Subject: Welding robots for our hire fleet

Hello,

We hire out welding equipment to fabrication shops and repair the fleet in our own depots. Customers with small batches can't find enough welders. We want a six-axis collaborative MIG/MAG welding robot on a cart, which a welder teaches by leading it by hand. We would take 300 a year.

Everything on the tool face, torch included, weighs up to 10 kg and must be carried at full reach. We need at least 800 mm from shoulder to wrist. Every axis should turn at 100°/s or more and return to a taught point within 0.2 mm. The tool face follows ISO 9409-1-50-4-M6. Some jobs need the arm taken off the cart without tools and stood on the steelwork beside it. Once it is back, old programs should fit within 0.5 mm at the wire.

The cart carries our power source (610 × 300 × 523 mm, 32 kg, M8 feet at 490 × 230), feeder (24 kg, M8 feet at 400 × 160) and gas cylinder (219 mm across, 1,300 mm to the valve, 55 kg). Loaded, it may weigh 300 kg. Leaving the arm aside, it must pass a 1,100 mm doorway and park in a 1,700 mm bay. It must not tip while welding on rough floors. The robot gets 220 V and may draw 315 W on average.

Shops are dusty and full of spatter, so the arm needs IP54. Welding current must never pass through the arm. The operator must be able to stop arm and arc from the cart and from beside the work. A depot fitter should change a failed joint in two hours with hand tools.

Our price aim is €20,000 without the welding units. We know you as a machine builder with milling, turning, sheet, tube and welding work in house, and outside foundries, forges, moulders, extruders, printers, coaters and drive suppliers.

Regards,
Fleet purchasing

## Design

**What settles the sizes**

The hardest case for the arm is 10 kg held straight out. For the cart it is a hard stop of the shoulder as the arm swings to the side. The price and the two-hour repair both ask for few different units.

**1. Two joint sizes, six self-contained joints**

Links of 425 and 395 mm and a wrist offset of 102 mm give a reach of 922 mm. Each joint has its own motor, strain-wave gear, brake and drive board in a T-shaped housing, whose side port joins a neighbouring piece.

- One large size throughout loses. Three large units at the wrist would add about 3 × 3.3 kg × 9.81 × 0.87 m = 84 N m at the shoulder, which has no such reserve.
- Six sizes would suit the loads better, but they multiply tools and depot spares.

So J1 to J3 share the large housing and J4 to J6 the small one. J1 and J2 are the same joint inside.

**2. Torque, axis by axis**

All-day torque is motor × ratio × 0.7 efficiency.

| Axis | Needs | Motor gives | Gear rated | Brake holds |
|---|---|---|---|---|
| J1 | no weight on a level floor, only acceleration | 2.3 × 120 × 0.7 = 193 N m | 178 | 384 |
| J2 | 10 × 9.81 × 0.922 = 90, plus about 82 for the arm: 172 N m | 193 | 178 | 384 |
| J3 | about 78 N m | 1.8 × 100 × 0.7 = 126 | 178 | 320 |
| J4–J6 | 31 N m for 10 kg centred 0.32 m off the axis, plus about 3 for the wrist | 0.42 × 120 × 0.7 = 35 | 40 | 72 |

A 100:1 gear at J2 would give 161 N m, too little, so J1 and J2 take 120:1. At 2,400 rpm that still turns 120°/s. The wrist takes 120:1 too, as 100:1 would give 29 N m against the 34 needed; at 3,000 rpm it turns 150°/s. J3 runs at 3,000 rpm through 100:1, which is 180°/s. Each brake holds its load yet slips below the gear's limit for starts and stops (459, 433 and 82 N m). A crossed roller bearing at each output takes the bending.

**3. Seams that a depot can open**

Nine seams join the arm. A ring of axial screws loses, because the slot between two large units is only 14 mm high and an M6 × 16 can't be brought in. Instead, two half rings with 10° flanks wedge two lips together, drawn by two M5 or M3 screws. A 3 mm pilot centres the seam and a loose pin clocks it, so nothing is fitted as a pair.

A large clamp presses with an estimated 65 kN. At a friction of 0.15 on a 44 mm radius, the face carries 65,000 × 0.15 × 0.044 = 429 N m, more than the brake's 384.

**4. Links**

The upper tube is 6061, 88 mm across with a 3 mm wall, bored to 83 mm at its ends. At 384 N m the bored end sees 384,000 / 13,960 mm³ = 28 MPa. Tubes are bonded onto turned flanges and onto the elbow's turned end, with two pins at each end to clock the joint and back up the glue. The elbow is a casting, because it turns a 116 mm port into a 75 mm tube and brings the forearm back over J1.

**5. Wires inside, torch hose outside**

Supply and data run from board to board through a tube in each hollow joint, with bores of 11 and 6.5 mm. The 34 mm torch hose can't pass there, so it runs along the arm in two split holders. Each joint reads its motor and its output separately, so gear wind-up is measured. Brakes are held open at half voltage, a quarter of their 6 W, to save on the 315 W.

**6. Standing on steel without tools**

Bolts need tools and holes in the work. Four switchable magnets, rated 450 kg each, need neither. If J2's brake slips over a diagonal of the 220 × 200 mm grid, its torque alone pulls one magnet with 384 / 0.297 = 1.3 kN, against 4.4 kN rated. Beside the cart no posts keep the base from twisting, and J1's brake pushes each magnet sideways with 384 / (4 × 0.149) = 0.64 kN. Whether friction holds that on the customer's steel must be worked out and tried.

On the cart the magnets grip a 10 mm steel plate. Two posts 220 mm apart, one round and one relieved, enter bushes with 0.05 mm play. At the wire, about 1.5 m out, that is 0.05 / 220 × 1,500 = 0.34 mm to either side. The arm cable has three spare turns on a hook behind the cabinet.

**7. Keeping welding current out**

A 2 mm phenolic disc, four collared bushes and two ceramic dowels separate the foot from the magnet base. A glass-epoxy sleeve separates the torch from its clamp.

**8. Teaching and stopping**

The handle is screwed only to the measuring plate of a six-axis force sensor under the tool flange, so the sensor feels the hand and not the torch. One stop button is on the cabinet and one is in a box on a long lead. Each opens two channels. The controller then cuts the 48 V, which closes every brake, and stops the welder.

**9. The cart**

The frame is 27 welded tubes, 40 × 40 × 2 mm. Aluminium profile would be lighter, but the mass limit doesn't need it and the price aim speaks against it. The cabinet holds the controller and puts the shoulder 941 mm above the floor. The heavy cylinder stands at the rear as a counterweight. Castors move the cart, and four levelling feet carry it at work. The front pair stand 140 mm ahead of the cabinet, at the ends of the side rails. If one of them bore the whole cart, its rail would see about 252 × 9.81 × 140 / 3,668 mm³ = 94 MPa, against the 235 at which S235 yields.

**Making, at 300 a year**

- Housings, 900 of each size: gravity die cast A356-T6. Milling a large one would start from a 5.4 kg block. An 8 mm blend joins port and barrel, and both gear seats are bored in one chucking.
- Foot and elbow, 300 each: sand cast, since a die would serve too few.
- Seam clamps and output flanges: turned 7075. Tube flanges, motor housings and caps: turned 6061.
- Rotor shafts: C45, turned and ground on the bearing seats.
- Cart panels: laser-cut and bent DC01, 2 mm, with a 1.5 mm door. Tubes are sawn S235.
- Cap seals and bands: moulded silicone.
- Bought: gears, motors, bearings, brakes, encoder rings, magnets, sensor, torch, controller, castors.

**Assembly and service**

1. Weld and coat the cart; fit castors, feet, controller and switches.
2. Bolt down the power source and feeder; chain the cylinder.
3. Build and run in each joint on the bench.
4. Set the magnet base on its posts, twist it clockwise against them and switch on the magnets; then add the insulated foot.
5. Build upward, feeding the wires through each joint as its seam closes.
6. Fit caps, bracket, sensor, handle, torch and hose; set the door on its pins.

To change a joint, the fitter takes off its cap and bands, cuts the wire ties, unplugs the board, pushes the power contacts out of their plug so that they pass the cable tube, and opens the seams on either side.

**Check against the brief**

- 10 kg at full reach: not yet shown with the load centred at 922 mm, where J2 needs 172 of 178 N m: the 3% to spare rests on an estimated arm, which has to be put on the scales. Missed with the torch turned outward. A 10 kg load centred like the drawn tool, up to about 0.32 m from J4, then lies 1.14 m out. J4 needs about 34 of its motor's 35 N m, but J2 needs 98 × 1.14 + 82 = 194 N m, over its motor's 193 and 9% over its gear's rating. Links 110 mm shorter in all would leave 812 mm of reach and 98 × 1.03 + about 74 for the arm = 175 N m at J2. At 370 and 340 mm, though, the torch nozzle can strike a magnet, the handle the elbow, and the upper hose holder, moved to suit, a magnet's lever. Links, tool and hose holders must be worked out together. J2 would then pass by only 2%, as J4 does by 3%, on estimated weights, so the shortened arm must be weighed and J4's motor run warm under that load.
- Reach of 800 mm: met, 922 mm, or 812 with shorter links.
- 100°/s: met, 120°/s on the slowest axes.
- 0.2 mm return: to be tested.
- ISO tool face: met, with four M6 threads on a 50 mm circle, a 63 mm pilot, a 31.5 mm recess and a 6 mm pin hole.
- Off the cart without tools: met for the lifting, as the magnets release by hand, but arm, tool and base weigh about 38 kg and take two people. Welding beside the cart is missed, since the arm cable has spare turns and the torch hose has none. It needs a longer hose, whose length and place for spare turns must be worked out, and is to be tested with it, as the wire will feed harder.
- 0.5 mm after refitting: missed at full stretch, where two seatings can differ by 2 × 0.34 = 0.68 mm. Within about 1 m of the base the posts' play stays inside 0.5 mm; tilt on the plate is to be tested. At every seating the welder therefore twists the base clockwise against its posts before switching on the magnets, which takes up the play; what is left at the wire is to be measured.
- Customer's units on board: met. The deck is drilled for M8 at 490 × 230 and 400 × 160 mm, and the cage is 250 mm deep for the 219 mm cylinder.
- 300 kg: met, 252 kg by estimate.
- Doorway and bay: met, 954 of 1,100 mm wide with the castor pedals swung out, 1,624 of 1,700 mm long from the front ends of the side rails to the push handle.
- Tipping: missed to the side, and still to be tested. Forward, front feet under the cabinet, 0.45 m further back, would lose. With the arm level, a J2 stop and the weight ahead of them would give about 455 N m, and with the arm upright its push at shoulder height can nearly double that. Cylinder, power source and feeder would hold back 680, and only 210 with the cylinder off. Where the front feet stand, the weight without the cylinder adds 197 × 9.81 × 0.45 = 870 N m to the 210, so 1,080 hold against up to 910. To the side, the feet stand only 0.41 m from the middle, near which the weight lies. Without the cylinder, about 197 × 9.81 × 0.41 = 790 N m hold against the same 910, so a hard stop may lift two feet. Wider feet or softer stops must be worked out.
- 220 V: met, the controller takes it and gives the arm 48 V. 315 W average: to be tested.
- IP54: to be tested. Lip seals, squeezed cap seals and seam bands serve it.
- Welding current: no metal path through the foot's fixings or the torch clamp. The arm keeps its earth wire; insulation to be tested.
- Stops for arm and arc: provided in both places; to be tested.
- Leading by hand, close to people: handle and sensor are drawn, but the force with which the arm may strike someone isn't known. It must be worked out and measured to ISO/TS 15066 before release.
- Two-hour joint change: to be tested.
- €20,000: not costed; the parts list has to be priced first. Shared joints, castings and the tube cart serve it.

Weak spots: on an uneven floor two diagonal castors can carry 126 kg each against 120 rated. The trade's usual sum, with three of four carrying 300 / 3 = 100 kg, passes, but this one doesn't, so castors that each bear half the loaded cart must be chosen. In some poses the torch bracket can meet the forearm, and the upper arm the cabinet, so the controller must keep them apart. The magnets' hold on a 10 mm plate needs a pull test.

**A cart that can still tip to the side, an arm short of torque and a hose too short**

The model that follows has no remedy for hard stops to the side, no shorter links and no longer hose. The stops hold up its release because people could be hurt, the links because the 10 kg depends on them, and the hose because the arm can't weld off the cart without it.

design.py (build123d, millimetres) builds the pieces and their assembly, and ends with product, the parts list, where each made piece names the folder of its shop programs. Its other words: bodies: what moves as one, the first standing still; joins: how the copies of a body hold; joints: a tree, each at 0 in the pose drawn; stops: copies that meet at the end of a range; couples: gears, screws, belts and cables; cables: drawn only; order: each copy with the way it comes from, and how far; show: about six seconds of the product at work; yearly: how many are made in a year; spec: the ratings, loads, sizes and flows of such a product; drives: what moves each axis; tools: tool points with their payload; harnesses: wires and cables with their ends, holds and runs, cut to length. Part 1 of 4:

FILE: design.py
"""Six-axis collaborative welding robot with MIG torch and guiding handle, on a magnet base and a welding cart."""

import math
from collections import namedtuple
from types import SimpleNamespace

from build123d import *


# ---------------------------------------------------------------- arm
SHOULDER_HEIGHT, UPPER_ARM, FOREARM, WRIST_OFFSET, FLANGE_OFFSET = 152, 425, 395, 102, 100
POSE = {"J1": -4, "J2": 18, "J3": 19, "J4": 53, "J5": -108, "J6": -3}  # from the middle of each range
TRAVEL = {"J1": 175, "J2": 175, "J3": 160, "J4": 175, "J5": 175, "J6": 175}  # to each side
SPEED = {"J1": 120, "J2": 120, "J3": 180, "J4": 150, "J5": 150, "J6": 150}
PAYLOAD_KG, GEAR_EFFICIENCY = 10, 0.7  # all that hangs on the tool flange, torch included, out to the reach of 922 mm
LEAD, SLIP, BOND, GAP = 0.5, 0.04, 0.1, 0.5  # lead-in; play of a pilot and of a bonded seat, on the diameter; running gap
BEARING_PRESS, SEAL_PRESS, PLUG_PRESS = 0.012, 0.3, 0.08  # on the diameter: interference of a ground seat (k5), a seal, a plug
LIGHT_BOND, STRETCH, SEAL_BEAD, PRELOAD = 0.4, 0.02, 0.4, 0.2  # glue gap of the light ring; stretch of a band; squeeze of a cap seal, of a spring
PILOT_H, PILOT_WALL, CLOCK_PIN_L, CLOCK_PIN_OUT, CLOCK_PLAY = 3, 1.5, 6, 2, 0.3  # a seam's pilot, and the one loose-fitting pin that clocks it
FLANK_ANGLE, VEE_PLAY, VEE_GAP = 10, 0.3, 3  # a seam's V clamp: slope of its flanks, room over lip and neck, gap between its halves
FLANK = math.tan(math.radians(FLANK_ANGLE))
SHIM_T, CUP_PILOT_H, LEAD_SLOT = 0.2, 3, 3
BAND_WALL, CAP_RISE, CAP_WALL, CAP_SPIGOT, CAP_RIM, TEE_BLEND = 1.5, 3, 2, 9, 5, 8
MARK_D, MARK_DEPTH, MARK_EDGE = 2, 1.5, 3  # zero holes on both sides of each axis; a gauge with two pins lines them up
BOARD_T, SPACER_H, LIP, REAR_WALL, BRAKE_GRIP, WASHER_T = 1.6, 6, 1.5, 4, 6, 3
ENCODER_T, ENCODER_HUB, READER_GAP = 2, 3, 1.3  # a pole ring runs 0.4 mm over its 0.9 mm reader
MOTOR_SHIM, OUTPUT_SHIM = 0.5, 1  # middle sizes of the shims that set each ring's gap; they take up 0.45 and 0.95 mm each way
CLOSE_FIT, TUBE_BEARING_SUNK = 0.01, 3.5  # what a cable tube is under, and its seats are over size; its bearing lies clear of the motor ring's set screw
WAVE_H, WAVE_FREE, WAVES = 1.5, 2.5, 3
SPACER_ANGLE, BRAKE_ANGLE, BRAKE_LEAD_ANGLE, CAP_ANGLE = 60, 90, 38, 0  # round the axis, from the side port
BRAKE_SOCKET_ANGLE, MEGA_FIT_PEG = 58, (3, 10.05)
TIE_REACH, TIE_WIDTH, TIE_LEG, TIE_T, TIE_SLOT, TIE_SLOT_Z = 9, 8, 10, 1, (4, 2), 6  # cable bracket
GUIDE_T, GUIDE_ARM, GUIDE_FOOT, GUIDE_GRIP, GUIDE_GAP, GUIDE_ANGLES = 2, 5, 8, 4, 1.2, (SPACER_ANGLE + 120, SPACER_ANGLE + 240)  # wire guide
UPPER_TUBE_D, UPPER_TUBE_WALL, UPPER_SEAT, UPPER_COLLAR, UPPER_LAP = 88, 3, 83, 20, 30
FORE_TUBE_D, FORE_TUBE_WALL, FORE_SEAT, FORE_COLLAR, FORE_LAP = 75, 2.5, 71, 14, 25
LAP_WALL, LAP_PIN_D, LAP_PIN_L, LAP_PIN_Z = 4, 4, 8, 12  # two pins clock each bonded tube end and back up its glue
ELBOW_END, ELBOW_WALL = 80, 4.5
# Round sections of the elbow bend: x, z on the inside of the bend, then on its outside
ELBOW_ROWS = [(52, 58, 52, -58), (47, 58, 26, -56), (43, 59, -2, -45), (40, 61, -24, -22), (38, 64, -35, 8), (37.5, 68, -37.5, 40), (37.5, 73, -37.5, 73)]
FOOT_D, FOOT_RIM, FOOT_WALL, FOOT_CIRCLE, FOOT_SEAT, FOOT_POCKET, FOOT_SOCKET_Z, FOOT_SOCKET_X = 149, 8, 6, 132, 13, 17, 26, 66
FOOT_FLARE = 25  # each wall of a bolt pocket opens by this angle
FOOT_DOWEL_L, FOOT_DOWEL_SUNK = 16, 7  # the foot's dowels stand in blind holes of the magnet plate
FOOT_TIE_R, FOOT_TIE_ANGLE, FOOT_TIE_Z, FOOT_TIE_POCKET = 57, 112, 6, 16  # seat of the cable bracket
FOOT_BORE, FOOT_EARTH_ANGLE, FOOT_EARTH_Z, EARTH_WASHER_T = 104, 205, 8, 0.5  # the hollow, and the bare seat of the earth lugs
INSULATOR_T, FOOT_BUSH_D, FOOT_COLLAR_D, FOOT_BUSH_PLAY = 2, 11, 16, 0.2  # disc and collared bushes that keep welding current out of the arm
TOOL_D, TOOL_BOSS, TOOL_FLOOR, LIGHT_H, LIGHT_SEAT, TOOL_SOCKET_Z, TOOL_SOCKET_X, TOOL_BOARD_D, TOOL_BOARD_CIRCLE = 76, 10, 13, 5, 70, 22, 36.5, 51, 40
TOOL_BUTTON_ANGLE, TOOL_BUTTON_Z, TOOL_BUTTON_D, TOOL_BUTTON_SEAT = 120, 26, 12, 2.5
TOOL_BRIDGE_H, TOOL_BRIDGE_X = 21, -3.2
ISO_PILOT, ISO_RECESS, ISO_CIRCLE = 63, 31.5, 50  # ISO 9409-1-50-4-M6


def joint_size(**given):
    """A joint's sizes. Heights run along its axis, from the shoulder of the port that its output is clamped to toward its cap; the side port points along +x."""
    j = SimpleNamespace(**given)
    j.neck_end = j.front - GAP
    j.parting = j.neck_end / 2
    j.shoulder = j.bearing_z + j.bearing_w
    j.seat = j.shoulder + j.cup_depth
    j.plate = j.seat + j.spline_w
    j.race = j.plate + LIP
    j.race_end = j.race + j.front_bearing[2]
    j.motor = j.race + j.plate_t
    j.stack = j.race_end + LIP + GAP
    j.stack_end = j.stack + j.stack_room
    j.rear = j.stack_end + j.winding + 1
    j.brake = j.rear + REAR_WALL
    j.boss_end = j.rear + j.rear_bearing[2] + WAVE_H + 1
    j.brake_end = j.brake + j.brake_h
    j.board = j.brake_end + SPACER_H
    j.motor_ring = j.board - READER_GAP - ENCODER_T
    j.shaft_end = j.motor_ring - MOTOR_SHIM
    j.journal = j.shaft_end - TUBE_BEARING_SUNK - j.tube_bearing[2]
    j.top = j.board + BOARD_T
    j.ring = j.top + READER_GAP
    j.thread = j.ring + ENCODER_T - GAP
    j.tube_end = j.top + math.ceil(READER_GAP + ENCODER_T + j.tube_nut[1])
    j.guide = j.tube_end + GUIDE_GAP + GUIDE_T
    j.tube_d = j.tube_bearing[0]
    j.board_bore = j.tube_d + 4 * GAP
    return j


def gear_size(**given):
    """A strain wave cup set with its rated torque and its limit for starts and stops, and its motor. Bores and windings are made to order.
    Gears of one size share the output bearing, shim and washer of their kin."""
    g = SimpleNamespace(**given)
    g.floor, g.kin = g.j.shoulder + SHIM_T, g
    return g


LARGE = joint_size(
    name="Large", od=118, front=14, tee=82, end=149, port=60, port_d=116, ring_d=115, cap_face=98,
    bore=111, web=10.5, port_bore=76, waist=90, window=(36, 101),
    pilot_d=80, neck_d=90, lip_d=96, lip_t=3.5, clock_pin=3, vee_screw=(5, 16), vee_screw_at=(52, 7),
    gear_d=110, gear_circle=100, bearing_z=16.5, bearing_w=15, race_d=80, seal_d=105, hub_d=23, cup_bore=26, cup_depth=24, spline_w=14, plate_t=2.5, flange_t=4,
    output_screws=(6, 8, 16), output_circle=66, bearing_screws=(4, 12, 20), spline_screws=(5, 12, 35), wave_screws=(3, 4, 16), wave_circle=34, wave_hub=10,  # thread, count, length
    tube_bearing=(15, 21, 4), tube_bore=11, tube_thread=(14, 1), tube_nut=(17, 3),
    shaft_bore=19, flats=23.5, shaft_seal=(23, 3), front_bearing=(40, 52, 7), rear_bearing=(25, 37, 7), wave_washer_t=0.5,
    stator_d=85, stator_bore=63, rotor_bore=51, stack_room=23, winding=5.5, stator_rim=2.2, motor_d=91, lead_hole=7, lead_angle=140,
    brake_d=80, brake_h=11, brake_circle=70, encoder_d=34.5, pole=1.5, reader_r=13.5, board_d=96, board_flat=42,
    sockets={"tube": (-29, -12, 328), "side": (27, -21, 90), "fused": (-22, -32, 328), "tube CAN": (21.2, -36.8, 30), "side CAN": (37.8, -5, 90)},  # x, y, heading
    motor_socket=(2, 28), motor_heading=180)
SMALL = joint_size(
    name="Small", od=80, front=12, tee=61, end=119, port=41, port_d=78, ring_d=77, cap_face=65,
    bore=73, web=9, port_bore=49, waist=55, window=(22, 74),
    pilot_d=52, neck_d=60, lip_d=64, lip_t=3, clock_pin=2, vee_screw=(3, 12), vee_screw_at=(35, 4.5),
    gear_d=70, gear_circle=62, bearing_z=14, bearing_w=10, race_d=48, seal_d=68, hub_d=13, cup_bore=16, cup_depth=21.5, spline_w=7.5, plate_t=2, flange_t=3,
    output_screws=(4, 6, 12), output_circle=38, bearing_screws=(3, 12, 12), spline_screws=(3, 12, 20), wave_screws=(2, 4, 10), wave_circle=16, wave_hub=6,  # thread, count, length
    tube_bearing=(9, 14, 4.5), tube_bore=6.5, tube_thread=(8, 0.5), tube_nut=(10, 2),
    shaft_bore=11, flats=16, shaft_seal=(13, 3), front_bearing=(20, 32, 7), rear_bearing=(17, 26, 5), wave_washer_t=0.25,
    stator_d=50, stator_bore=35, rotor_bore=26, stack_room=14, winding=4, stator_rim=1.6, motor_d=55, lead_hole=5, lead_angle=152,
    brake_d=54, brake_h=9, brake_circle=43, encoder_d=30, pole=1.28, reader_r=11.25, board_d=66, board_flat=28,
    sockets={"tube": (-20, -14, 330), "side": (21.2, -12, 86), "fused": (-28.7, 0, 90), "tube CAN": (9.6, -26.4, 20), "side CAN": (18.8, -20.8, 42)},
    motor_socket=(-4.2, 23.6), motor_heading=190)
# The seats of flexspline and circular spline lie as far apart as the gear maker's sheet gives: 23.8 mm in size 32, 21.3 in size 20
SHOULDER = gear_size(
    name="Shoulder", j=LARGE, size=32, ratio=120, rated=178, limit=459, stack=23, motor_nm=2.3, rpm=2400, amps=(12, 21),  # all day and for seconds
    pitch_d=81.3, boss_d=52, boss_h=6, circle=40, screws=(5, 8, 16))
ELBOW = SimpleNamespace(**vars(SHOULDER) | dict(name="Elbow", ratio=100, limit=433, stack=18, motor_nm=1.8, rpm=3000))
WRIST = gear_size(
    name="Wrist", j=SMALL, size=20, ratio=120, rated=40, limit=82, stack=14, motor_nm=0.42, rpm=3000, amps=(2.8, 5.3),
    pitch_d=50.8, boss_d=32, boss_h=4, circle=24, screws=(3, 8, 12))
FOOT_H = SHOULDER_HEIGHT - LARGE.tee
UPPER_PLANE = LARGE.port + LARGE.tee
UPPER_TUBE_L = UPPER_ARM - 2 * (LARGE.port + UPPER_COLLAR)
FORE_TUBE_L = FOREARM - SMALL.port - FORE_COLLAR - ELBOW_END
TOOL_H = FLANGE_OFFSET - SMALL.tee
LIGHT_Z = TOOL_H - LIGHT_H - LIGHT_BOND

# ---------------------------------------------------------------- tool: z = 0 is the flange's face, the torch lies toward +x and points down
TORCH_X, TORCH_SEAT_D, NECK_D, NECK_START, NECK_STRAIGHT, NECK_R, NECK_ANGLE, NECK_END, NOZZLE_L = 238, 44, 21, -180, 108, 80, 21, 64, 104
BRACKET_LOW, BRACKET_TOP, BRACKET_STEP, BRACKET_END, BRACKET_W, LEG_W, LEG_FACE, LEG_SCREW_Z, LEG_SEAT = -8, 20, 70, 145, 70, 28, 196, 9, 164
LEG_PIN_Y, KNEE_PIN_Z, CLAMP_PIN_Z = 8.5, (-2, 14), (-110, -80)  # two dowels across the corners of each butt joint
CLAMP_TOP, CLAMP_H, CLAMP_W, CLAMP_NOSE, CLAMP_SCREW_Y, CLAMP_PITCH, CLAMP_GRIP = -73, 44, 68, 30, 27, 20, 10
ADAPTER_H, SENSOR_D, SENSOR_H, HANDLE_DISC, HANDLE_DISC_H, HANDLE_D, HANDLE_L, HANDLE_CIRCLE = 26, 72, 21, 62, 11, 22, 113, 34
SLEEVE_COLLAR_D, SLEEVE_COLLAR_H = 52, 3  # the insulating sleeve's upper collar keeps the torch body off the clamp
SENSOR_CIRCLE, SENSOR_PLATE_D, SENSOR_STEP = 54, 42, 2  # the sensor's fixing circle and its measuring plate
SENSOR_Z = BRACKET_LOW - ADAPTER_H - SENSOR_H
KEYPAD_X, KEYPAD_L, KEYPAD_W, SENSOR_TIE_AT = 105, 68, 50, (51, 21)
HOSE_D, HOLDER_REACH, SADDLE_W, SADDLE_FOOT, CLAMP_BAND = 34, 45, 12, 2, 0.7
EYE_BORE, EYE_D, EYE_W, EYE_SCREWS, EYE_EAR = 37, 44, 15, 52, 5  # the eye's two screws
UPPER_HOLDER, FORE_HOLDER = (198, 85), (190, 85)  # along the link, angle round it

# ---------------------------------------------------------------- cart
CART_W, CART_L, CHASSIS_Z, CABINET_D, CABINET_TOP, RAIL_TOP = 860, 1350, 125, 320, 695, 990
TUBE, TUBE_WALL, TUBE_R, SHEET, DOOR_T, PAD_T = 40, 2, 4, 2, 1.5, 8
RAIL_NOSE = 180  # the side rails reach so far ahead of the cabinet, to the front feet
DECK_Z, SIDE_X = CHASSIS_Z + TUBE, (CART_W - TUBE) / 2
POST_X = SIDE_X - SHEET
CAGE_X, CAGE_Y, REAR_Y, CAGE_MID_Z, REAR_MID_Z = 175, 1040, CART_L - TUBE / 2, 575, 725
CROSS_Y = (TUBE / 2, CABINET_D - TUBE / 2, 720, CAGE_Y, REAR_Y)
TUBES = {"Side rail": CART_L + RAIL_NOSE, "Cross rail": CART_W - 2 * TUBE, "Cabinet post": CABINET_TOP - 2 * SHEET - DECK_Z, "Cabinet rail": 2 * POST_X - TUBE,
         "Cabinet tie": CABINET_D - 2 * TUBE,
         "Rear post": RAIL_TOP - TUBE - DECK_Z, "Rear top rail": SIDE_X + CAGE_X + TUBE, "Rear mid rail": SIDE_X + CAGE_X - TUBE,
         "Cage top rail": SIDE_X - CAGE_X + TUBE, "Cage mid rail": SIDE_X - CAGE_X - TUBE, "Cage side rail": REAR_Y - CAGE_Y - TUBE}
BAY_LOW, BAY_HIGH, BAY_KNEE, BAY_CREST_RIGHT, BAY_CREST_LEFT, BAY_LIP, BAY_RELIEF = 465, 600, 640, 790, 980, 18, 8  # reliefs between the lips
DOOR_GAP, DOOR_LIP, LATCH_X, LATCH_Z, LATCH_KEY = 3, 18, 240, 599, 22
DOOR_PIN_AT, DOOR_PIN_D, DOOR_PIN_H, DOOR_COLLAR_D, DOOR_TILT = (300, 10), 6, 8, 12, 8
STAY_PEG, STAY_X, STAY_T, STAY_W, STAY_TOOTH = (28, 520), 380.5, 3, 14, 5  # the door's hooks and their pegs on the front posts
TONGUE_L, TONGUE_W, TONGUE_T, TONGUE_SQUARE, TONGUE_GRIP = 60, 20, 4, 7.4, TUBE + 0.6
BUTTON_Z, BUTTON_Y, BUTTON_HOLE = 561, {"main": 86, "stop": 170, "start": 258}, 22.5  # IEC 60947-5-1 panel holes
VENT_Y, VENT_Z, VENT_PITCH, VENT_COUNT, VENT = 170, 408, (42, 30), (5, 7), (28, 6)
CASTOR_H, CASTOR_D, CASTOR_W, CASTOR_TRAIL, CASTOR_T, CASTOR_HOLES, CASTOR_PAD = CHASSIS_Z - PAD_T, 80, 28, 30, 2.5, (61.5, 51.5), 84
CASTOR_AT = [(side * (CART_W - CASTOR_PAD - 2 * TUBE_R) / 2, y) for y in (CASTOR_PAD / 2 + TUBE_R, CART_L - CASTOR_PAD / 2 - TUBE_R) for side in (-1, 1)]
LEVELLER_Y, LEVELLER_PAD_T, LEVELLER_TURNS, LEVELLER_SOLE = (-140, 1120), 12, 8, 3
HOOK_X, HOOK_L, HOOK_H, HOOK_W, HOOK_T = -80, 160, 85, 40, 6  # cable hook on the rear rail
PUSH_D, PUSH_SPAN, PUSH_REACH, PUSH_BEND = 20, 510, 80, 35  # push handle behind the rear top rail
PUSH_FOOT, PUSH_SCREWS, RIVET_NUT = (28, 5), 554, (9, 13, 1.5, 10)  # width and height of its feet; hole, flange, its height and the body of a rivet nut
LEAD_HOOK, LEAD_HOOK_X, LEAD_HOOK_Z = (42, 30, 20, 3), {"arm": 35, "box": -280}, 650  # hooks for the spare cable; they end 40 mm short of the power source
CHAIN_Z, CHAIN_LUG, SLEEVE_D, SLEEVE_WALL = (850, 300), 30, 14, 2  # lugs for the cylinder's chains, sleeves round the landing plate's bolts
BASE_X, BASE_Y, LANDING, LANDING_BOLTS, MAGNET, MAGNET_TOP, MAGNET_GRID, MAGNET_SCREWS, MAGNET_PLATE = 170, 162, (290, 300, 10), 120, (50, 86, 70), 14, (220, 200), 66, (268, 288, 12)
LEVER_Z, LEVER_L = 40, 108
SPARE_HOLE, SPARE_GRID, SPARE_PITCH = 8, (270, 280), 244  # the landing plate's holes for other mountings
PLATE_HOLE, PLATE_CIRCLE, PLATE_PIN_ANGLE, PLATE_GRID = 6, 180, 20, (92, 252)  # the magnet plate's holes for other mountings
POST_D, POST_PIN, POST_PLAY, POST_LAND, POST_CONE, POST_TIP, POST_FLATS, BUSH_D = 25, 12, 0.03, 4, 8, 2, 6, 18
MAGNET_Z, POST_SHOULDER = CABINET_TOP + LANDING[2], MAGNET[2] - 2
BASE_Z = MAGNET_Z + MAGNET[2] + MAGNET_PLATE[2] + INSULATOR_T
LOAD_Z = DECK_Z + SHEET
SOURCE, SOURCE_AT, FEEDER_AT, CYLINDER_D, CYLINDER_H, CYLINDER_AT, STOP_BOX_AT = (610, 300, 523), (-100, 560), (-130, 870), 219, 1300, (308, 1180), (-62, 278)
SOURCE_FEET, FEEDER_FEET, LID_SCREWS = (490, 230), (400, 160), (540, 200)  # the feet's threads
TABLET, TABLET_SCREEN, TABLET_AT, TABLET_LEAN = (250, 176, 16), (218, 138), (-235, 75), 30
CONTROLLER, CONTROLLER_AT, CONTROLLER_HOLES = (245, 180, 44.5), (60, 170), (263, 140)
GLAND_X, GLAND_Z = {"arm": 250, "box": -200, "mains": 350, "welder": 210}, 400  # in the cabinet's back
AERIAL_AT = (290, 580)
CONTROLLER_SOCKETS = {"mains": (1, 45, 19, 16, 9), "panel": (1, -45, 33, 12, 7), "welder": (1, 3, 33, 12, 7), "arm": (-1, 30, 29, 16, 9),
                      "box": (-1, -45, 33, 12, 7), "aerial": (1, 75, 10, 10, 5)}  # end, y, width, height, depth
STUD_X, DOOR_STUD, DECK_STUD_Y, LUG_Z, LUG_T, MOUNT_H = 300, (-300, 300), 110, 6.3, 0.8, 4.5

# ---------------------------------------------------------------- features
PITCH = {2: 0.4, 3: 0.5, 4: 0.7, 5: 0.8, 6: 1, 8: 1.25, 12: 1.75}
CLEAR = {2: 2.2, 3: 3.4, 4: 4.5, 5: 5.5, 6: 6.6, 8: 9}
HEAD = {2: 3.8, 3: 5.5, 4: 7, 5: 8.5, 6: 10, 8: 13}
KEY = {2: 1.5, 3: 2.5, 4: 3, 5: 4, 6: 5, 8: 6}
SUNK, SUNK_BELOW = 2.24, 0.2  # ISO 10642: head over thread diameter; how far a head lies under the face
UP, DOWN = (Align.CENTER, Align.CENTER, Align.MIN), (Align.CENTER, Align.CENTER, Align.MAX)
X, Y, Z = Vector(1, 0, 0), Vector(0, 1, 0), Vector(0, 0, 1)
Bore = namedtuple("Bore", "at along d depth thread pitch sink counter reamed through", defaults=(0, 0, 0, None, False, True))
Flange = namedtuple("Flange", "start end height")


def polar(radius, angle, z=0):
    return Vector(radius * math.cos(math.radians(angle)), radius * math.sin(math.radians(angle)), z)


def axial(circle, count, z, along, start=0):
    """Mouths and directions of holes on a bolt circle."""
    return [(polar(circle / 2, start + k * 360 / count, z), along) for k in range(count)]


def radial(d, count, z, start, plane=Plane.XY):
    """Mouths and directions of holes that point at the axis."""
    angles = [start + k * 360 / count for k in range(count)]
    return [(plane.from_local_coords(polar(d / 2, a, z)), plane.origin - plane.from_local_coords(polar(1, a))) for a in angles]


def inward(d, angles, z, plane=Plane.XY):
    return [radial(d, 1, z, angle, plane)[0] for angle in angles]


def corners(pitch_x, pitch_y, z, along, centre=(0, 0)):
    return [(Vector(centre[0] + sx * pitch_x / 2, centre[1] + sy * pitch_y / 2, z), along) for sy in (-1, 1) for sx in (-1, 1)]


def plain(spots, d, depth, **more):
    return [Bore(at, along, d, depth, **more) for at, along in spots]


def clear(spots, d, depth, counter=0):
    return plain(spots, CLEAR[d], depth, counter=(math.ceil(HEAD[d] + GAP), counter) if counter else None)


def sunk(spots, d, depth):
    return plain(spots, CLEAR[d], depth, sink=SUNK * d + 2 * SUNK_BELOW)


def tapped(spots, d, length, through=False, pitch=0):
    pitch = pitch or PITCH[d]
    return plain(spots, d, length if through else length + 3 * pitch, thread=length, pitch=pitch, through=through)


def dowel(spots, d, depth, through=False):
    return plain(spots, d, depth, reamed=True, through=through)


def section(points, plane=Plane.XZ):
    with BuildSketch(plane) as sketch:
        with BuildLine():
            Polyline(*points, close=True)
        make_face()
    return sketch.sketch


def drill(holes):
    """Cuts the holes into the part that is being built."""
    for kind in dict.fromkeys(h[2:] for h in holes):
        h = Bore(None, None, *kind)
        r, core = h.d / 2, (h.d - h.pitch) / 2
        mouth = [(h.sink / 2, 0), (r, h.sink / 2 - r)] if h.sink else [(h.counter[0] / 2, 0), (h.counter[0] / 2, h.counter[1]),
                                                                       (r, h.counter[1])] if h.counter else [(r, 0)]
        floor = [(r, h.thread), (core, h.thread), (core, h.depth)] if 0 < h.thread < h.depth else [(r, h.depth)]
        cutter = Solid.revolve(section([(0, 0), *mouth, *floor, (0, h.depth)]).face(), 360, Axis.Z)
        with Locations(*[Plane(o.at, z_dir=o.along) for o in holes if o[2:] == kind]):
            add(cutter, mode=Mode.SUBTRACT)


def seats(holes):
    """Where the screws of these clearance holes sit."""
    return [Plane(h.at + h.along * (SUNK_BELOW if h.sink else h.counter[1] if h.counter else 0), z_dir=-h.along).location for h in holes]


def threads(holes):
    return [{"male": False, "d": h.d, "pitch": h.pitch, "from": h.at, "to": h.at + h.along * h.thread} for h in holes if h.thread]


def band(bore, d, low, high):
    return [(bore / 2, low), (d / 2, low), (d / 2, high), (bore / 2, high)]


def eased(points):
    """A half section (radius, height); a corner with a third number is chamfered by so much."""
    out = []
    for before, here, after in zip(points[-1:] + points, points, points[1:] + points[:1]):
        for other in (before, after) if len(here) > 2 else (None,):
            share = here[2] / math.dist(here[:2], other[:2]) if other else 0
            out.append(tuple(a + (b - a) * share for a, b in zip(here[:2], (other or here)[:2])))
    return out


def turned(profile, holes=()):
    with BuildPart() as piece:
        revolve(section(profile), Axis.Z)
        drill(holes)
    return piece.part


def fold(flanges, t):
    """Adds square flanges, inside radius t, to edges of the sheet that is being built; the sheet lies to the left of each edge."""
    for flange in flanges:
        edge = Vector(flange.end) - Vector(flange.start)
        with BuildSketch(Plane(flange.start, x_dir=edge.cross(Z), z_dir=-edge)) as leg:
            with BuildLine():
                RadiusArc((0, 0), (2 * t, 2 * t), -2 * t)
                Polyline((2 * t, 2 * t), (2 * t, flange.height), (t, flange.height), (t, 2 * t))
                RadiusArc((t, 2 * t), (0, t), t)
                Line((0, t), (0, 0))
            make_face()
        extrude(leg.sketch, edge.length, dir=edge.normalized())


# ---------------------------------------------------------------- joints: made pieces
def zero_hole(d, angle, z, plane=Plane.XY):
    return plain(radial(d, 1, z, angle, plane), MARK_D, MARK_DEPTH, through=False)


def flank(j, r, side, z=0):
    """A point on the coned back of a seam's lip; side is -1 on the port, whose shoulder lies at z, and 1 on the flange."""
    return r, z + j.parting + side * (j.lip_t - FLANK * (r - j.neck_d / 2))


def port_lip(j, z):
    """A port's half of a seam, on its shoulder at z: neck, lip, face and the mouth of the pilot's seat."""
    neck, lip = j.neck_d / 2, j.lip_d / 2
    return [(neck, z), flank(j, neck, -1, z), flank(j, lip, -1, z), (lip, z + j.parting), (j.pilot_d / 2, z + j.parting, LEAD)]


def cast_port_lip(j, z):
    floor = z + j.parting - PILOT_H - GAP
    return [*port_lip(j, z), (j.pilot_d / 2, floor), (j.port_bore / 2, floor)]


def flange_lip(j, bore):
    """A flange's half of a seam: pilot, face, lip and neck."""
    pilot, neck, lip, tip = (j.pilot_d - SLIP) / 2, j.neck_d / 2, j.lip_d / 2, j.parting - PILOT_H
    return [(bore, tip), (pilot, tip, LEAD), (pilot, j.parting), (lip, j.parting), flank(j, lip, 1), flank(j, neck, 1), (neck, j.neck_end)]


def clock_spot(j, plane):
    return plane.from_local_coords(((j.pilot_d + j.neck_d) / 4, 0, j.parting))


def port_clock_hole(j, plane):
    return plain([(clock_spot(j, plane), -plane.z_dir)], j.clock_pin + CLOCK_PLAY, CLOCK_PIN_OUT + GAP, through=False)


def flange_clock_hole(j):
    return dowel([(clock_spot(j, Plane.XY), Z)], j.clock_pin, CLOCK_PIN_L - CLOCK_PIN_OUT)


def seam_clamp_profile(j):
    bore, floor = j.neck_d / 2 + VEE_PLAY, j.lip_d / 2 + VEE_PLAY
    ring = band(2 * bore, j.ring_d, GAP / 2, j.neck_end - GAP / 2)
    return eased([*[(*corner, 0.3) for corner in ring], flank(j, bore, 1), flank(j, floor, 1), flank(j, floor, -1), flank(j, bore, -1)])


def vee_screw_hole(j):
    x, seat = j.vee_screw_at
    return clear([(Vector(x, seat, j.parting), -Y)], j.vee_screw[0], seat - VEE_GAP / 2)


def vee_thread(j):
    (d, length), (x, seat) = j.vee_screw, j.vee_screw_at
    return tapped([(Vector(-x, VEE_GAP / 2, j.parting), Y)], d, length - seat + GAP)


def vee_pocket(j):
    return math.ceil(HEAD[j.vee_screw[0]] + GAP)


def make_seam_clamp(j):
    """Half of a V clamp. Two of them, drawn together by two screws, wedge a seam's lips shut with 65 kN (large) or 23 kN (small):
    the faces stay closed to 1400 or 330 N m of bending, and carry 430 or 100 N m of torque by their friction alone."""
    with BuildPart() as half:
        revolve(section(seam_clamp_profile(j)), Axis.Z, 180)
        Box(2 * j.ring_d, VEE_GAP, j.front, align=UP, mode=Mode.SUBTRACT)
        with BuildSketch(Plane(vee_screw_hole(j)[0].at, x_dir=X, z_dir=Y)):  # pocket for the screw's head
            SlotCenterPoint((vee_pocket(j), 0), (0, 0), vee_pocket(j))
        extrude(amount=j.ring_d / 2, mode=Mode.SUBTRACT)
        drill(vee_screw_hole(j) + vee_thread(j))
    return half.part


def port_plane(j, out=0):
    return Plane((out, 0, j.tee), x_dir=Z, z_dir=X)


def housing_profile(j, stock=0):
    """stock: what is left in the circular spline's seat until it is finished in one chucking with the bearing's."""
    pilot_end = j.motor + j.flange_t
    return eased([(j.bore / 2, j.front, LEAD), (j.od / 2, j.front), (j.od / 2, j.end), (j.bore / 2, j.end, LEAD), (j.bore / 2, pilot_end + 1),
                  (j.gear_d / 2 - stock, pilot_end - 2 * stock / (j.bore - j.gear_d)), (j.gear_d / 2 - stock, j.seat + stock),
                  (j.waist / 2, j.seat + stock), (j.waist / 2, j.shoulder), (j.gear_d / 2, j.shoulder), (j.gear_d / 2, j.bearing_z + LEAD), (j.bore / 2, j.bearing_z)])


def port_profile(j):
    return eased([(j.port_bore / 2, 0), (j.port_d / 2, 0), (j.port_d / 2, j.port), *cast_port_lip(j, j.port)])


def cap_spots(j, d):
    return radial(d, 3, j.end - CAP_SPIGOT / 2, CAP_ANGLE + 60)


def housing_cap_holes(j):
    return sunk(cap_spots(j, j.od), 3, (j.od - j.bore) / 2 + GAP)


def housing_holes(j):
    (front, front_count, _), (rear, rear_count, _) = j.bearing_screws, j.spline_screws
    return (tapped(axial(j.gear_circle, front_count, j.shoulder, Z), front, 3 * front + 1)
            + tapped(axial(j.gear_circle, rear_count, j.seat, -Z, 180 / rear_count), rear, 3 * rear - GAP)
            + port_clock_hole(j, port_plane(j, j.port)) + housing_cap_holes(j)
            + zero_hole(j.od, 180, j.front + MARK_EDGE) + zero_hole(j.port_d, 90, j.port - MARK_EDGE, port_plane(j)))


def make_tee(j, beyond=0):
    """A housing's barrel, longer by so much at each end, and the side port that blends into it."""
    with BuildPart() as tee:
        revolve(section(band(0, -j.od, j.front - beyond, j.end + beyond)), Axis.Z)
        with Locations(port_plane(j)):
            Cylinder(j.port_d / 2, j.od, align=UP)
        fillet(tee.edges().filter_by(GeomType.BSPLINE), TEE_BLEND)
    return tee.part


def make_housing(j):
    """T housing: the barrel holds one joint, the side port carries the next joint or a tube."""
    lip = eased([(j.port_bore / 2, j.port), *cast_port_lip(j, j.port)])
    with BuildPart() as housing:
        add(make_tee(j))
        split(bisect_by=port_plane(j, j.port), keep=Keep.BOTTOM)
        with BuildPart(mode=Mode.SUBTRACT):  # the port's hollow ends on the barrel's wall
            with Locations(port_plane(j)):
                Cylinder(j.port_bore / 2, j.od, align=UP)
            revolve(section(band(0, -j.od, 0, j.end)), Axis.Z, mode=Mode.SUBTRACT)
        revolve(section([(x, j.tee + r) for r, x in lip]), Axis((0, 0, j.tee), X))
        revolve(section([(0 if r == j.od / 2 else -r, z) for r, z in housing_profile(j)]), Axis.Z, mode=Mode.SUBTRACT)
        with BuildSketch(Plane((j.waist / 2, 0, j.window[1]), z_dir=X)):  # cable window
            Circle(j.window[0] / 2)
        extrude(amount=j.port - j.waist / 2, mode=Mode.SUBTRACT)
        drill(housing_holes(j))
    return housing.part


def output_flange_profile(j):
    hub, seat, recess, bore = (j.hub_d - SLIP) / 2, (j.tube_d + CLOSE_FIT) / 2, j.pilot_d / 2 - PILOT_WALL, (j.tube_bore + GAP) / 2
    face, top = j.bearing_z - SHIM_T, j.shoulder + 2.5
    return eased([*flange_lip(j, recess), (j.seal_d / 2, j.neck_end), (j.seal_d / 2, face, LEAD), (hub, face), (hub, top, LEAD), (seat, top, 0.3),
                  (seat, j.web + LIP), (bore, j.web + LIP), (bore, j.web, 1), (recess, j.web)])


def output_screw_holes(j):
    return clear(axial(j.output_circle, j.output_screws[1], j.web, Z), j.output_screws[0], j.bearing_z - SHIM_T - j.web)


def make_output_flange(j):
    return turned(output_flange_profile(j), output_screw_holes(j) + flange_clock_hole(j))


def cable_tube_profile(j):
    bore, r, neck, step = j.tube_bore / 2, (j.tube_d - CLOSE_FIT) / 2, j.tube_thread[0] / 2, j.ring - OUTPUT_SHIM
    return eased([(bore, j.web + LIP, 0.3), (r, j.web + LIP, 0.3), (r, step), (neck, step), (neck, j.tube_end, 0.3), (bore, j.tube_end, 0.2)])


def make_cable_tube(j):
    """Turns with the output: keeps the wires off the rotor shaft and carries the output encoder's ring, 12 mm beyond its bearing in that shaft."""
    return turned(cable_tube_profile(j))


def cup_washer_profile(g):
    low = g.j.shoulder + g.boss_h
    return band(g.j.tube_d + 2 * GAP, g.boss_d, low, low + WASHER_T)


def cup_spots(g, z):
    return axial(g.circle, g.screws[1], z, -Z)


def cup_washer_holes(g):
    return clear(cup_spots(g, g.j.shoulder + g.boss_h + WASHER_T), g.screws[0], WASHER_T)


def make_cup_washer(g):
    return turned(cup_washer_profile(g), cup_washer_holes(g))


def spline_holes(j, top, depth):
    d, count, _ = j.spline_screws
    return clear(axial(j.gear_circle, count, top, -Z, 180 / count), d, depth)


def bearing_plate_profile(j):
    d, r, top = j.front_bearing[1], (j.gear_d - SLIP) / 2, j.race_end + LIP
    return eased([(d / 2, j.race, LEAD), (r, j.race, LEAD), (r, j.motor), (d / 2 + 2, j.motor), (d / 2 + 2, top), (d / 2 - LIP, top), (d / 2 - LIP, j.race_end),
                  (d / 2, j.race_end)])


def make_bearing_plate(j):
    return turned(bearing_plate_profile(j), spline_holes(j, j.motor, j.plate_t))


def make_bearing_retainer(j):
    """Clamps the front bearing's outer ring against the plate's lip, so that this bearing takes the wave generator's thrust both ways."""
    return turned(band(j.front_bearing[1] - 2 * LIP, j.gear_d - GAP, j.plate, j.race), spline_holes(j, j.race, LIP))


def motor_housing_profile(j):
    _, d, w = j.rear_bearing
    r, room, floor, seat = (j.gear_d - SLIP) / 2, j.stator_d / 2 - 1, j.rear + w + WAVE_H, (j.stator_d + SLIP) / 2
    slide = (d + SLIP / 2) / 2
    return eased([(seat, j.motor, LEAD), (r, j.motor, LEAD), (r, j.motor + j.flange_t), (j.motor_d / 2, j.motor + j.flange_t), (j.motor_d / 2, j.brake, LEAD),
                  (d / 2 + 2.5, j.brake), (d / 2 + 2.5, j.boss_end, LEAD),
                  (d / 2 - 2, j.boss_end), (d / 2 - 2, floor), (slide, floor), (slide, j.rear, LEAD), (room, j.rear), (room, j.stack_end), (seat, j.stack_end)])


def motor_lead(j, z):
    return polar((j.stator_d + j.stator_bore) / 4 - GAP, j.lead_angle, z)


def motor_screw_holes(j):
    return spline_holes(j, j.motor + j.flange_t, j.flange_t)


def motor_housing_holes(j):
    return motor_screw_holes(j) + tapped(axial(j.brake_circle, 3, j.brake, -Z, BRAKE_ANGLE), 3, REAR_WALL,
                                         through=True) + plain([(motor_lead(j, j.brake), -Z)], j.lead_hole, REAR_WALL)


def make_motor_housing(j):
    return turned(motor_housing_profile(j), motor_housing_holes(j))


def shaft_nose(j):
    return j.plate - 1 - LIP


def rotor_shaft_profile(j, oversize=BEARING_PRESS):
    front, rear, seat, top = (j.front_bearing[0] + oversize) / 2, (j.rear_bearing[0] + oversize) / 2, (j.rotor_bore - SLIP) / 2, j.shaft_end
    nest = (j.tube_bearing[1] - BEARING_PRESS) / 2
    return eased([(j.shaft_bore / 2, shaft_nose(j)), (front, shaft_nose(j), 0.3), (front, j.race_end), (front + LIP, j.race_end), (front + LIP, j.stack),
                  (seat, j.stack, LEAD), (seat, j.stack_end),
                  (seat + LIP, j.stack_end), (seat + LIP, j.stack_end + 2), (rear + 1.2, j.stack_end + 2), (rear + 1.2, j.rear), (rear, j.rear),
                  (rear, top, 0.3), (nest, top, 0.3), (nest, j.journal), (j.shaft_bore / 2, j.journal)])


def rotor_shaft_holes(j):
    d, count, length = j.wave_screws
    return tapped(axial(j.wave_circle, count, shaft_nose(j), Z), d, length - j.wave_hub + 1)


def make_rotor_shaft(j):
    with BuildPart() as shaft:
        revolve(section(rotor_shaft_profile(j)), Axis.Z)
        with Locations((0, 0, j.boss_end)), PolarLocations(j.flats / 2, 2):  # flats for the brake disc
            Box(j.flats, j.flats, j.brake_h, align=(Align.MIN, Align.CENTER, Align.MIN), mode=Mode.SUBTRACT)
        drill(rotor_shaft_holes(j))
    return shaft.part


def cap_profile(j):
    r, face, low, top = (j.bore - BOND) / 2, j.cap_face / 2, j.end - CAP_SPIGOT, j.end + CAP_RISE
    return eased([(0, top - CAP_WALL), (face - 3, top - CAP_WALL), (face - 3, j.end - CAP_WALL), (j.bore / 2 - CAP_RIM, j.end - CAP_WALL),
                  (j.bore / 2 - CAP_RIM, low, LEAD), (r, low, LEAD), (r, j.end),
                  (face - 1, j.end), (face - 1, j.end + LIP), (face, j.end + LIP), (face, top, 0.3), (0, top)])


def cap_holes(j):
    return tapped(cap_spots(j, j.bore), 3, CAP_RIM + GAP, through=True)


def make_cap(j):
    return turned(cap_profile(j), cap_holes(j))


def cap_seal_profile(j):
    face, r = j.cap_face / 2, j.od / 2 - 1
    bead, tongue = [(j.bore / 2 + 0.3, j.end), (r - 1.5, j.end - SEAL_BEAD), (r - 0.5, j.end - SEAL_BEAD)], j.end + LIP + PRELOAD
    return [(face - 1, j.end), *bead, (r, j.end), (r, j.end + 1), (r - 2.5, j.end + CAP_RISE), (face, j.end + CAP_RISE), (face, tongue), (face - 1, tongue)]


def make_cap_seal(j):
    """Soft rim, squeezed in the cap's groove: its bead presses on the housing's end."""
    return turned(cap_seal_profile(j))


def moulded_bore(d):
    """Radius of a rubber bore that is stretched over this diameter."""
    return math.floor(10 * (1 - STRETCH) * d) / 20


def seam_band_profile(j):
    bore, r, top = moulded_bore(j.ring_d), j.ring_d / 2 + BAND_WALL, j.neck_end
    return eased([(bore, 0, 1.2), (r, 0), (r, top), (bore, top, 1.2)])


def make_seam_band(j):
    return turned(seam_band_profile(j))


TIE_FLANGES = [Flange((TIE_REACH - 2 * TIE_T, -TIE_WIDTH / 2), (TIE_REACH - 2 * TIE_T, TIE_WIDTH / 2), TIE_LEG)]


def make_cable_bracket():
    with BuildPart() as bracket:
        with Locations((TIE_REACH - 2 * TIE_T, 0)):
            Box(TIE_REACH + 3, TIE_WIDTH, TIE_T, align=(Align.MAX, Align.CENTER, Align.MIN))
        Hole(CLEAR[3] / 2)
        fold(TIE_FLANGES, TIE_T)
        with Locations((TIE_REACH, 0, TIE_SLOT_Z)):  # for the tie of a bundle that runs across the leg
            Box(2 * TIE_T, *TIE_SLOT, mode=Mode.SUBTRACT)
    return bracket.part


def board_spots(j, z):
    return axial(j.brake_circle, 3, z, -Z, SPACER_ANGLE)


def guide_holes(spots, height):
    return clear(spots, 3, height, counter=height - GUIDE_GRIP)


def wire_guide_holes(j):
    return guide_holes(board_spots(j, j.guide)[1:], j.guide - j.top)


def make_wire_guide(j):
    """Stands still over the turning cable tube: its rounded eye keeps the bus off the tube's rim, and the bus is tied to its arm."""
    feet = [h.at for h in wire_guide_holes(j)]
    with BuildPart() as guide:
        with BuildSketch(Plane.XY.offset(j.guide)):
            Circle(j.tube_bore / 2 + 3)
            for angle in GUIDE_ANGLES:
                Rectangle(j.brake_circle / 2, GUIDE_ARM, rotation=angle, align=(Align.MIN, Align.CENTER))
            Circle(j.tube_bore / 2 - 0.1, mode=Mode.SUBTRACT)
        extrude(amount=-GUIDE_T)
        fillet(guide.faces().sort_by(Axis.Z)[-1].inner_wires()[0].edges(), GUIDE_T - GAP)
        with Locations(*feet):
            Cylinder(GUIDE_FOOT / 2, j.guide - j.top, align=DOWN)
        drill(wire_guide_holes(j))
    return guide.part


def peg_spots(j, z):
    """A Mega-Fit socket stands on a peg, ahead of its pins."""
    return [(Vector(x, y, z) + polar(MEGA_FIT_PEG[1], heading), -Z) for x, y, heading in (j.sockets["tube"], j.sockets["side"]) if j is LARGE]


def make_drive_board(j):
    """The motor's and the brake's leads slip out through its slots."""
    with BuildPart() as board:
        with BuildSketch():
            Circle(j.board_d / 2)
            with Locations((j.board_flat, 0)):  # the bus passes this flat
                Rectangle(j.board_d, j.board_d, align=(Align.MIN, Align.CENTER), mode=Mode.SUBTRACT)
            Circle(j.board_bore / 2, mode=Mode.SUBTRACT)
            for lead, d in ((motor_lead(j, 0), j.lead_hole + 3), (polar(j.brake_circle / 2, BRAKE_LEAD_ANGLE), 5)):
                with Locations(Plane(lead, x_dir=lead, z_dir=Z)):
                    Circle(d / 2, mode=Mode.SUBTRACT)
                    Rectangle(j.board_d / 2, LEAD_SLOT, align=(Align.MIN, Align.CENTER), mode=Mode.SUBTRACT)
        extrude(amount=BOARD_T)
        drill(plain(board_spots(j, BOARD_T), 3.2, BOARD_T) + plain(peg_spots(j, BOARD_T), MEGA_FIT_PEG[0], BOARD_T))
    return board.part


# ---------------------------------------------------------------- joints: bought units
def bearing_screw_holes(j):
    d, count, _ = j.bearing_screws
    return clear(axial(j.gear_circle, count, j.bearing_z + 1, Z), d, j.bearing_w - 1, counter=d + 1.5)


def make_roller_outer(j):
    mid = j.shoulder - j.bearing_w / 2
    r = j.race_d / 2 + 0.05
    return turned(eased([(r, j.bearing_z + 1), (j.gear_d / 2 - 0.01, j.bearing_z + 1), (j.gear_d / 2 - 0.01, j.shoulder, LEAD), (r, j.shoulder), (r, mid + 3),
                         (r + 3, mid), (r, mid - 3)]), bearing_screw_holes(j))


def roller_inner_holes(g):
    j = g.j
    return tapped(cup_spots(g, j.shoulder), g.screws[0], j.bearing_w, through=True) + tapped(axial(j.output_circle, j.output_screws[1], j.bearing_z, Z),
                                                                                             j.output_screws[0], j.bearing_w, through=True)


def make_roller_inner(g):
    j = g.j
    r, mid, pilot, top = j.race_d / 2, j.shoulder - j.bearing_w / 2, j.cup_bore / 2 - 0.01, j.shoulder + CUP_PILOT_H
    return turned(eased([(j.hub_d / 2, j.bearing_z, LEAD), (r, j.bearing_z), (r, mid - 3), (r + 3, mid), (r, mid + 3), (r, j.shoulder),
                         (pilot, j.shoulder), (pilot, top, LEAD), (j.hub_d / 2, top)]), roller_inner_holes(g))


def make_circular_spline(g):
    j, bore, r = g.j, g.pitch_d / 2 + 0.1, g.j.gear_d / 2 - 0.01
    return turned(eased([(bore, j.seat, LEAD), (r, j.seat, LEAD), (r, j.plate), (bore, j.plate)]), spline_holes(j, j.plate, j.spline_w))


def make_friction_shim(g):
    return turned(band(g.j.cup_bore + BOND, g.boss_d, g.j.shoulder, g.floor), clear(cup_spots(g, g.floor), g.screws[0], SHIM_T))


def make_output_shim(j):
    """The same under the output flange, whose screws then carry 1320 (large) or 250 N m (small): about three times the gear's limit."""
    d, count, _ = j.output_screws
    return turned(band(j.hub_d + BOND, j.race_d, j.bearing_z - SHIM_T, j.bearing_z), clear(axial(j.output_circle, count, j.bearing_z, -Z), d, SHIM_T))


def make_flexspline(g):
    j, r = g.j, g.pitch_d / 2 - 0.2
    boss, rim = j.shoulder + g.boss_h, j.plate - GAP
    return turned(eased([(j.cup_bore / 2, g.floor), (g.boss_d / 2, g.floor), (g.boss_d / 2, boss - 2), (r, boss - 2, 2), (r, rim), (r - 0.8, rim),
                         (r - 0.8, boss - 1.2, 1.6), (g.boss_d / 2, boss - 1.2),
                         (g.boss_d / 2, boss), (j.cup_bore / 2, boss)]), clear(cup_spots(g, boss), g.screws[0], g.boss_h))


def wave_screw_holes(j):
    return clear(axial(j.wave_circle, j.wave_screws[1], shaft_nose(j) - j.wave_hub, Z), j.wave_screws[0], j.wave_hub)


def make_wave_generator(g):
    j, r = g.j, g.pitch_d / 2 - 1.1
    low, top, hub, bore = shaft_nose(j) - j.wave_hub, j.plate - 1, (j.front_bearing[0] + SLIP) / 2, j.shaft_seal[0] / 2
    race, collar = band(2 * hub + 4, 2 * r, j.seat + 2, top), [(hub + LIP, top), (hub + LIP, j.race), (hub, j.race)]  # the collar holds the bearing's inner ring
    return turned([(bore, low), (race[0][0], low), *race[:3], *collar, (hub, shaft_nose(j)), (bore, shaft_nose(j))], wave_screw_holes(j))


def make_lip_seal(bore, d, top, width):
    low, r, case = top - width, bore / 2 - 0.1, (d + SEAL_PRESS) / 2
    return turned(eased([(r + 0.6, low), (case, low), (case, top, 0.3), (r + 0.6, top), (r, top - 0.6 * width), (r, top - 0.8 * width)]))


def make_stator(g):
    j = g.j
    low, outer, inner = j.stack_end - g.stack, j.stator_d / 2 - j.stator_rim, j.stator_bore / 2 + 1.3
    return turned(eased([(j.stator_bore / 2, low), (inner, low), (inner, low - j.winding, 1), (outer, low - j.winding, 1), (outer, low), (j.stator_d / 2, low),
                         (j.stator_d / 2, j.stack_end, 0.4), (outer, j.stack_end),
                         (outer, j.stack_end + j.winding, 1), (inner, j.stack_end + j.winding, 1), (inner, j.stack_end), (j.stator_bore / 2, j.stack_end)]))

def make_rotor(g):
    j = g.j
    return make_ring(j.rotor_bore, j.stator_bore - 1.2, j.stack_end - g.stack, g.stack)


def make_ring(bore, d, low, width):
    return turned(eased([(*corner, 0.3) for corner in band(bore, d, low, low + width)]))


def make_ball_race(sizes, outer):
    bore, d, w = sizes
    r, mid = round(bore / 2 + (d - bore) / 6, 1) + 0.05 * outer, w / 2
    seat = (d if outer else bore) / 2
    return turned(eased([(seat, 0, 0.4), (r, 0), (r, mid - 1), (r + 0.6, mid), (r, mid + 1), (r, w), (seat, w, 0.4)]))


def make_wave_washer(j):
    """Drawn a little higher than it sits; it is squeezed by more than twice the tolerance of the lengths round it."""
    _, d, w = j.rear_bearing
    low, rise = j.rear + w, (WAVE_H + PRELOAD - j.wave_washer_t) / 2
    with BuildPart() as washer:
        with BuildLine() as rims:
            for r in (d / 2 - 2, d / 2 - GAP):
                Spline(*[polar(r, a, low + rise * (1 - math.cos(math.radians(WAVES * a)))) for a in range(0, 360, 15)], periodic=True)
        extrude(Face.make_surface_from_curves(*rims.edges()), j.wave_washer_t, dir=Z)
    return washer.part


def ring_screw_hole(j):
    return tapped(radial(j.rear_bearing[0] + 2 * ENCODER_HUB, 1, j.motor_ring - LIP, 0), 2, ENCODER_HUB + GAP, through=True)


def make_motor_ring(j):
    """Pole ring on a steel hub that caps the rotor shaft; its set screw bears on a flat."""
    seat, hub, low = (j.rear_bearing[0] + SLIP) / 2, j.rear_bearing[0] / 2 + ENCODER_HUB, j.shaft_end - 3.2
    disc = band(j.board_bore, j.encoder_d, j.motor_ring, j.motor_ring + ENCODER_T)
    return turned(eased([disc[0], (seat, j.motor_ring), (seat, low, 0.3), (hub, low), (hub, j.motor_ring), *disc[1:]]), ring_screw_hole(j))


def brake_screw_holes(j):
    return clear(axial(j.brake_circle, 3, j.brake_end, -Z, BRAKE_ANGLE), 3, j.brake_h, counter=j.brake_h - BRAKE_GRIP)


def brake_threads(j):
    return tapped(board_spots(j, j.brake_end) + axial(j.brake_circle, 1, j.brake_end, -Z), 3, j.brake_h, through=True)


def make_brake(j):
    """Magnet body, armature and end plate, with the slot in which the friction disc runs."""
    pilot, disc = (j.rear_bearing[1] + SLIP) / 2 + 2.5, j.brake_circle / 2 - 3.5
    with BuildPart() as brake:
        revolve(section(eased([(pilot, j.brake, LEAD), (j.brake_d / 2, j.brake), (j.brake_d / 2, j.brake_end, LEAD), (pilot, j.brake_end),
                               (pilot, j.boss_end + 4.1), (disc, j.boss_end + 4.1),
                               (disc, j.boss_end + 0.9), (pilot, j.boss_end + 0.9)])), Axis.Z)
        drill(brake_screw_holes(j) + brake_threads(j))
        with BuildSketch(Plane.XY.offset(j.brake)):  # groove for the motor's leads
            SlotCenterPoint(motor_lead(j, 0) * 1.2, motor_lead(j, 0), j.lead_hole)
        extrude(amount=j.brake_h, mode=Mode.SUBTRACT)
    return brake.part


def make_flatted_disc(j, d, low, width):
    with BuildPart() as disc:
        with BuildSketch(Plane.XY.offset(low)):
            Circle(d / 2)
            with BuildSketch(mode=Mode.SUBTRACT):
                Circle((j.rear_bearing[0] + SLIP) / 2)
                Rectangle(j.flats + SLIP, d, mode=Mode.INTERSECT)
        extrude(amount=width)
    return disc.part


# ---------------------------------------------------------------- links
def foot_profile():
    return eased([(FOOT_BORE / 2 + FOOT_WALL, 0), (FOOT_D / 2, 0, LEAD), (FOOT_D / 2, FOOT_RIM), (LARGE.port_d / 2 + 3, FOOT_H - 16),
                  (LARGE.port_d / 2, FOOT_H), *cast_port_lip(LARGE, FOOT_H),
                  (LARGE.port_bore / 2, FOOT_H - FOOT_WALL), (FOOT_BORE / 2, FOOT_H - 2 * FOOT_WALL, 4), (FOOT_BORE / 2 + 1, FOOT_WALL)])


def foot_dowel_spots(z, along):
    return axial(FOOT_CIRCLE, 2, z, along, 90)


FOOT_SOCKET = Plane((-FOOT_SOCKET_X, 0, FOOT_SOCKET_Z), x_dir=Z, z_dir=-X)
FOOT_TIE = Plane(polar(FOOT_TIE_R, FOOT_TIE_ANGLE, FOOT_TIE_Z), x_dir=polar(-1, FOOT_TIE_ANGLE), z_dir=Z)
FOOT_EARTH = Plane(polar(FOOT_TIE_R, FOOT_EARTH_ANGLE, FOOT_EARTH_Z), x_dir=polar(-1, FOOT_EARTH_ANGLE), z_dir=-Z)
FOOT_BOLT_HOLES = plain(axial(FOOT_CIRCLE, 4, FOOT_SEAT, -Z, 45), FOOT_BUSH_D, FOOT_SEAT)
FOOT_HOLES = (FOOT_BOLT_HOLES + [Bore(*spot, d, 9, through=False) for spot, d in zip(foot_dowel_spots(0, Z), (8.1, 8.3))]
              + port_clock_hole(LARGE, Plane.XY.offset(FOOT_H)) + tapped([(FOOT_SOCKET.origin, X)], 20, 15, through=True, pitch=1.5)
              + tapped([(FOOT_TIE.origin, Z)], 3, 6) + tapped([(FOOT_EARTH.origin, Z)], 4, 9.5) + zero_hole(LARGE.port_d + 2, 180, FOOT_H - MARK_EDGE))
INSULATOR_HOLES = plain(axial(FOOT_CIRCLE, 4, 0, -Z, 45), FOOT_BUSH_D, INSULATOR_T) + plain(foot_dowel_spots(0, -Z), 8.3, INSULATOR_T)


def make_foot():
    with BuildPart() as foot:
        revolve(section(foot_profile()), Axis.Z)
        with BuildSketch(Plane.XY.offset(FOOT_SEAT)), PolarLocations(FOOT_CIRCLE / 2, 4, 45):  # bolt pockets
            for side in (-1, 1):
                SlotCenterPoint(polar(FOOT_POCKET / 2, side * FOOT_FLARE), (0, 0), FOOT_POCKET)
        extrude(amount=FOOT_H, mode=Mode.SUBTRACT)
        with BuildSketch(FOOT_SOCKET):  # spot face for the socket
            Circle(14)
        extrude(amount=FOOT_POCKET, mode=Mode.SUBTRACT)
        with Locations(FOOT_TIE):
            Cylinder(FOOT_TIE_POCKET / 2, FOOT_TIE_Z, align=DOWN, mode=Mode.SUBTRACT)
        with Locations(FOOT_EARTH):
            Cylinder(FOOT_TIE_POCKET / 2, FOOT_EARTH_Z, align=UP, mode=Mode.SUBTRACT)
        drill(FOOT_HOLES)
    return foot.part


def make_foot_insulator():
    return turned(band(0, FOOT_D, -INSULATOR_T, 0), INSULATOR_HOLES)


def make_foot_bush():
    """Its collar lies on the bolt's seat; its sleeve reaches through the foot into the insulating disc."""
    bore, r, low = CLEAR[8] / 2 - FOOT_BUSH_PLAY, (FOOT_BUSH_D - FOOT_BUSH_PLAY) / 2, GAP - FOOT_SEAT - INSULATOR_T
    return turned(eased([(bore, low), (r, low, 0.3), (r, 0), *band(2 * bore, FOOT_COLLAR_D, 0, INSULATOR_T)[1:]]))


def lap_holes(d, z, wall=LAP_WALL):
    return dowel(radial(d, 2, z, 0), LAP_PIN_D, wall + GAP, through=True)


def link_tube_profile(d, wall, seat, lap, length):
    """Both ends are faced and bored, so that the laps sit true."""
    bore, depth = d / 2 - wall, lap + 1
    return eased([(seat / 2, 0, LEAD), (d / 2, 0), (d / 2, length), (seat / 2, length, LEAD), (seat / 2, length - depth), (bore, length - depth - 1),
                  (bore, depth + 1), (seat / 2, depth)])


def link_tube_holes(d, wall, seat, lap, length):
    return lap_holes(d, LAP_PIN_Z, wall) + lap_holes(d, length - LAP_PIN_Z, wall)


def make_link_tube(sizes):
    return turned(link_tube_profile(*sizes), link_tube_holes(*sizes))


UPPER_TUBE = (UPPER_TUBE_D, UPPER_TUBE_WALL, UPPER_SEAT, UPPER_LAP, UPPER_TUBE_L)
FORE_TUBE = (FORE_TUBE_D, FORE_TUBE_WALL, FORE_SEAT, FORE_LAP, FORE_TUBE_L)
UPPER_FLANGE_HOLES = flange_clock_hole(LARGE) + lap_holes(UPPER_SEAT, UPPER_COLLAR + LAP_PIN_Z)
FORE_FLANGE_HOLES = flange_clock_hole(SMALL) + lap_holes(FORE_SEAT, FORE_COLLAR + LAP_PIN_Z)


def upper_flange_profile():
    lap, brim = (UPPER_SEAT - BOND) / 2, LARGE.ring_d / 2 - 2
    return eased([*flange_lip(LARGE, lap - LAP_WALL), (brim, LARGE.neck_end), (brim, LARGE.neck_end + 1), (UPPER_TUBE_D / 2, UPPER_COLLAR), (lap, UPPER_COLLAR),
                  (lap, UPPER_COLLAR + UPPER_LAP, LEAD), (lap - LAP_WALL, UPPER_COLLAR + UPPER_LAP, LEAD)])


def make_upper_flange():
    return turned(upper_flange_profile(), UPPER_FLANGE_HOLES)


def collar_profile():
    r, knee = LARGE.ring_d / 2, LARGE.neck_end
    bore, lip = moulded_bore(LARGE.ring_d), moulded_bore(UPPER_TUBE_D)
    return [(bore, 0), (r + BAND_WALL, 0), (r + BAND_WALL, knee + 1), (UPPER_TUBE_D / 2 + 1, UPPER_COLLAR + 2), (lip, UPPER_COLLAR + 2), (lip, UPPER_COLLAR),
            (bore, knee)]


def make_collar():
    return turned(collar_profile())


def forearm_flange_profile():
    lap, bore = (FORE_SEAT - BOND) / 2, SMALL.pilot_d / 2 - PILOT_WALL
    return eased([*flange_lip(SMALL, bore), (SMALL.port_d / 2, SMALL.neck_end), (SMALL.port_d / 2, FORE_COLLAR, 1), (lap, FORE_COLLAR),
                  (lap, FORE_COLLAR + FORE_LAP, LEAD), (lap - LAP_WALL, FORE_COLLAR + FORE_LAP, LEAD), (lap - LAP_WALL, FORE_COLLAR + 7), (bore, FORE_COLLAR)])


def make_forearm_flange():
    return turned(forearm_flange_profile(), FORE_FLANGE_HOLES)


def elbow_sections(wall):
    out = []
    for x0, z0, x1, z1 in ELBOW_ROWS:
        inner, outer = Vector(x0, 0, z0), Vector(x1, 0, z1)
        with BuildSketch(Plane((inner + outer) / 2, x_dir=inner - outer, z_dir=(inner - outer).cross(Y))) as disc:
            Circle((inner - outer).length / 2 - wall)
        out.append(disc.sketch)
    return out
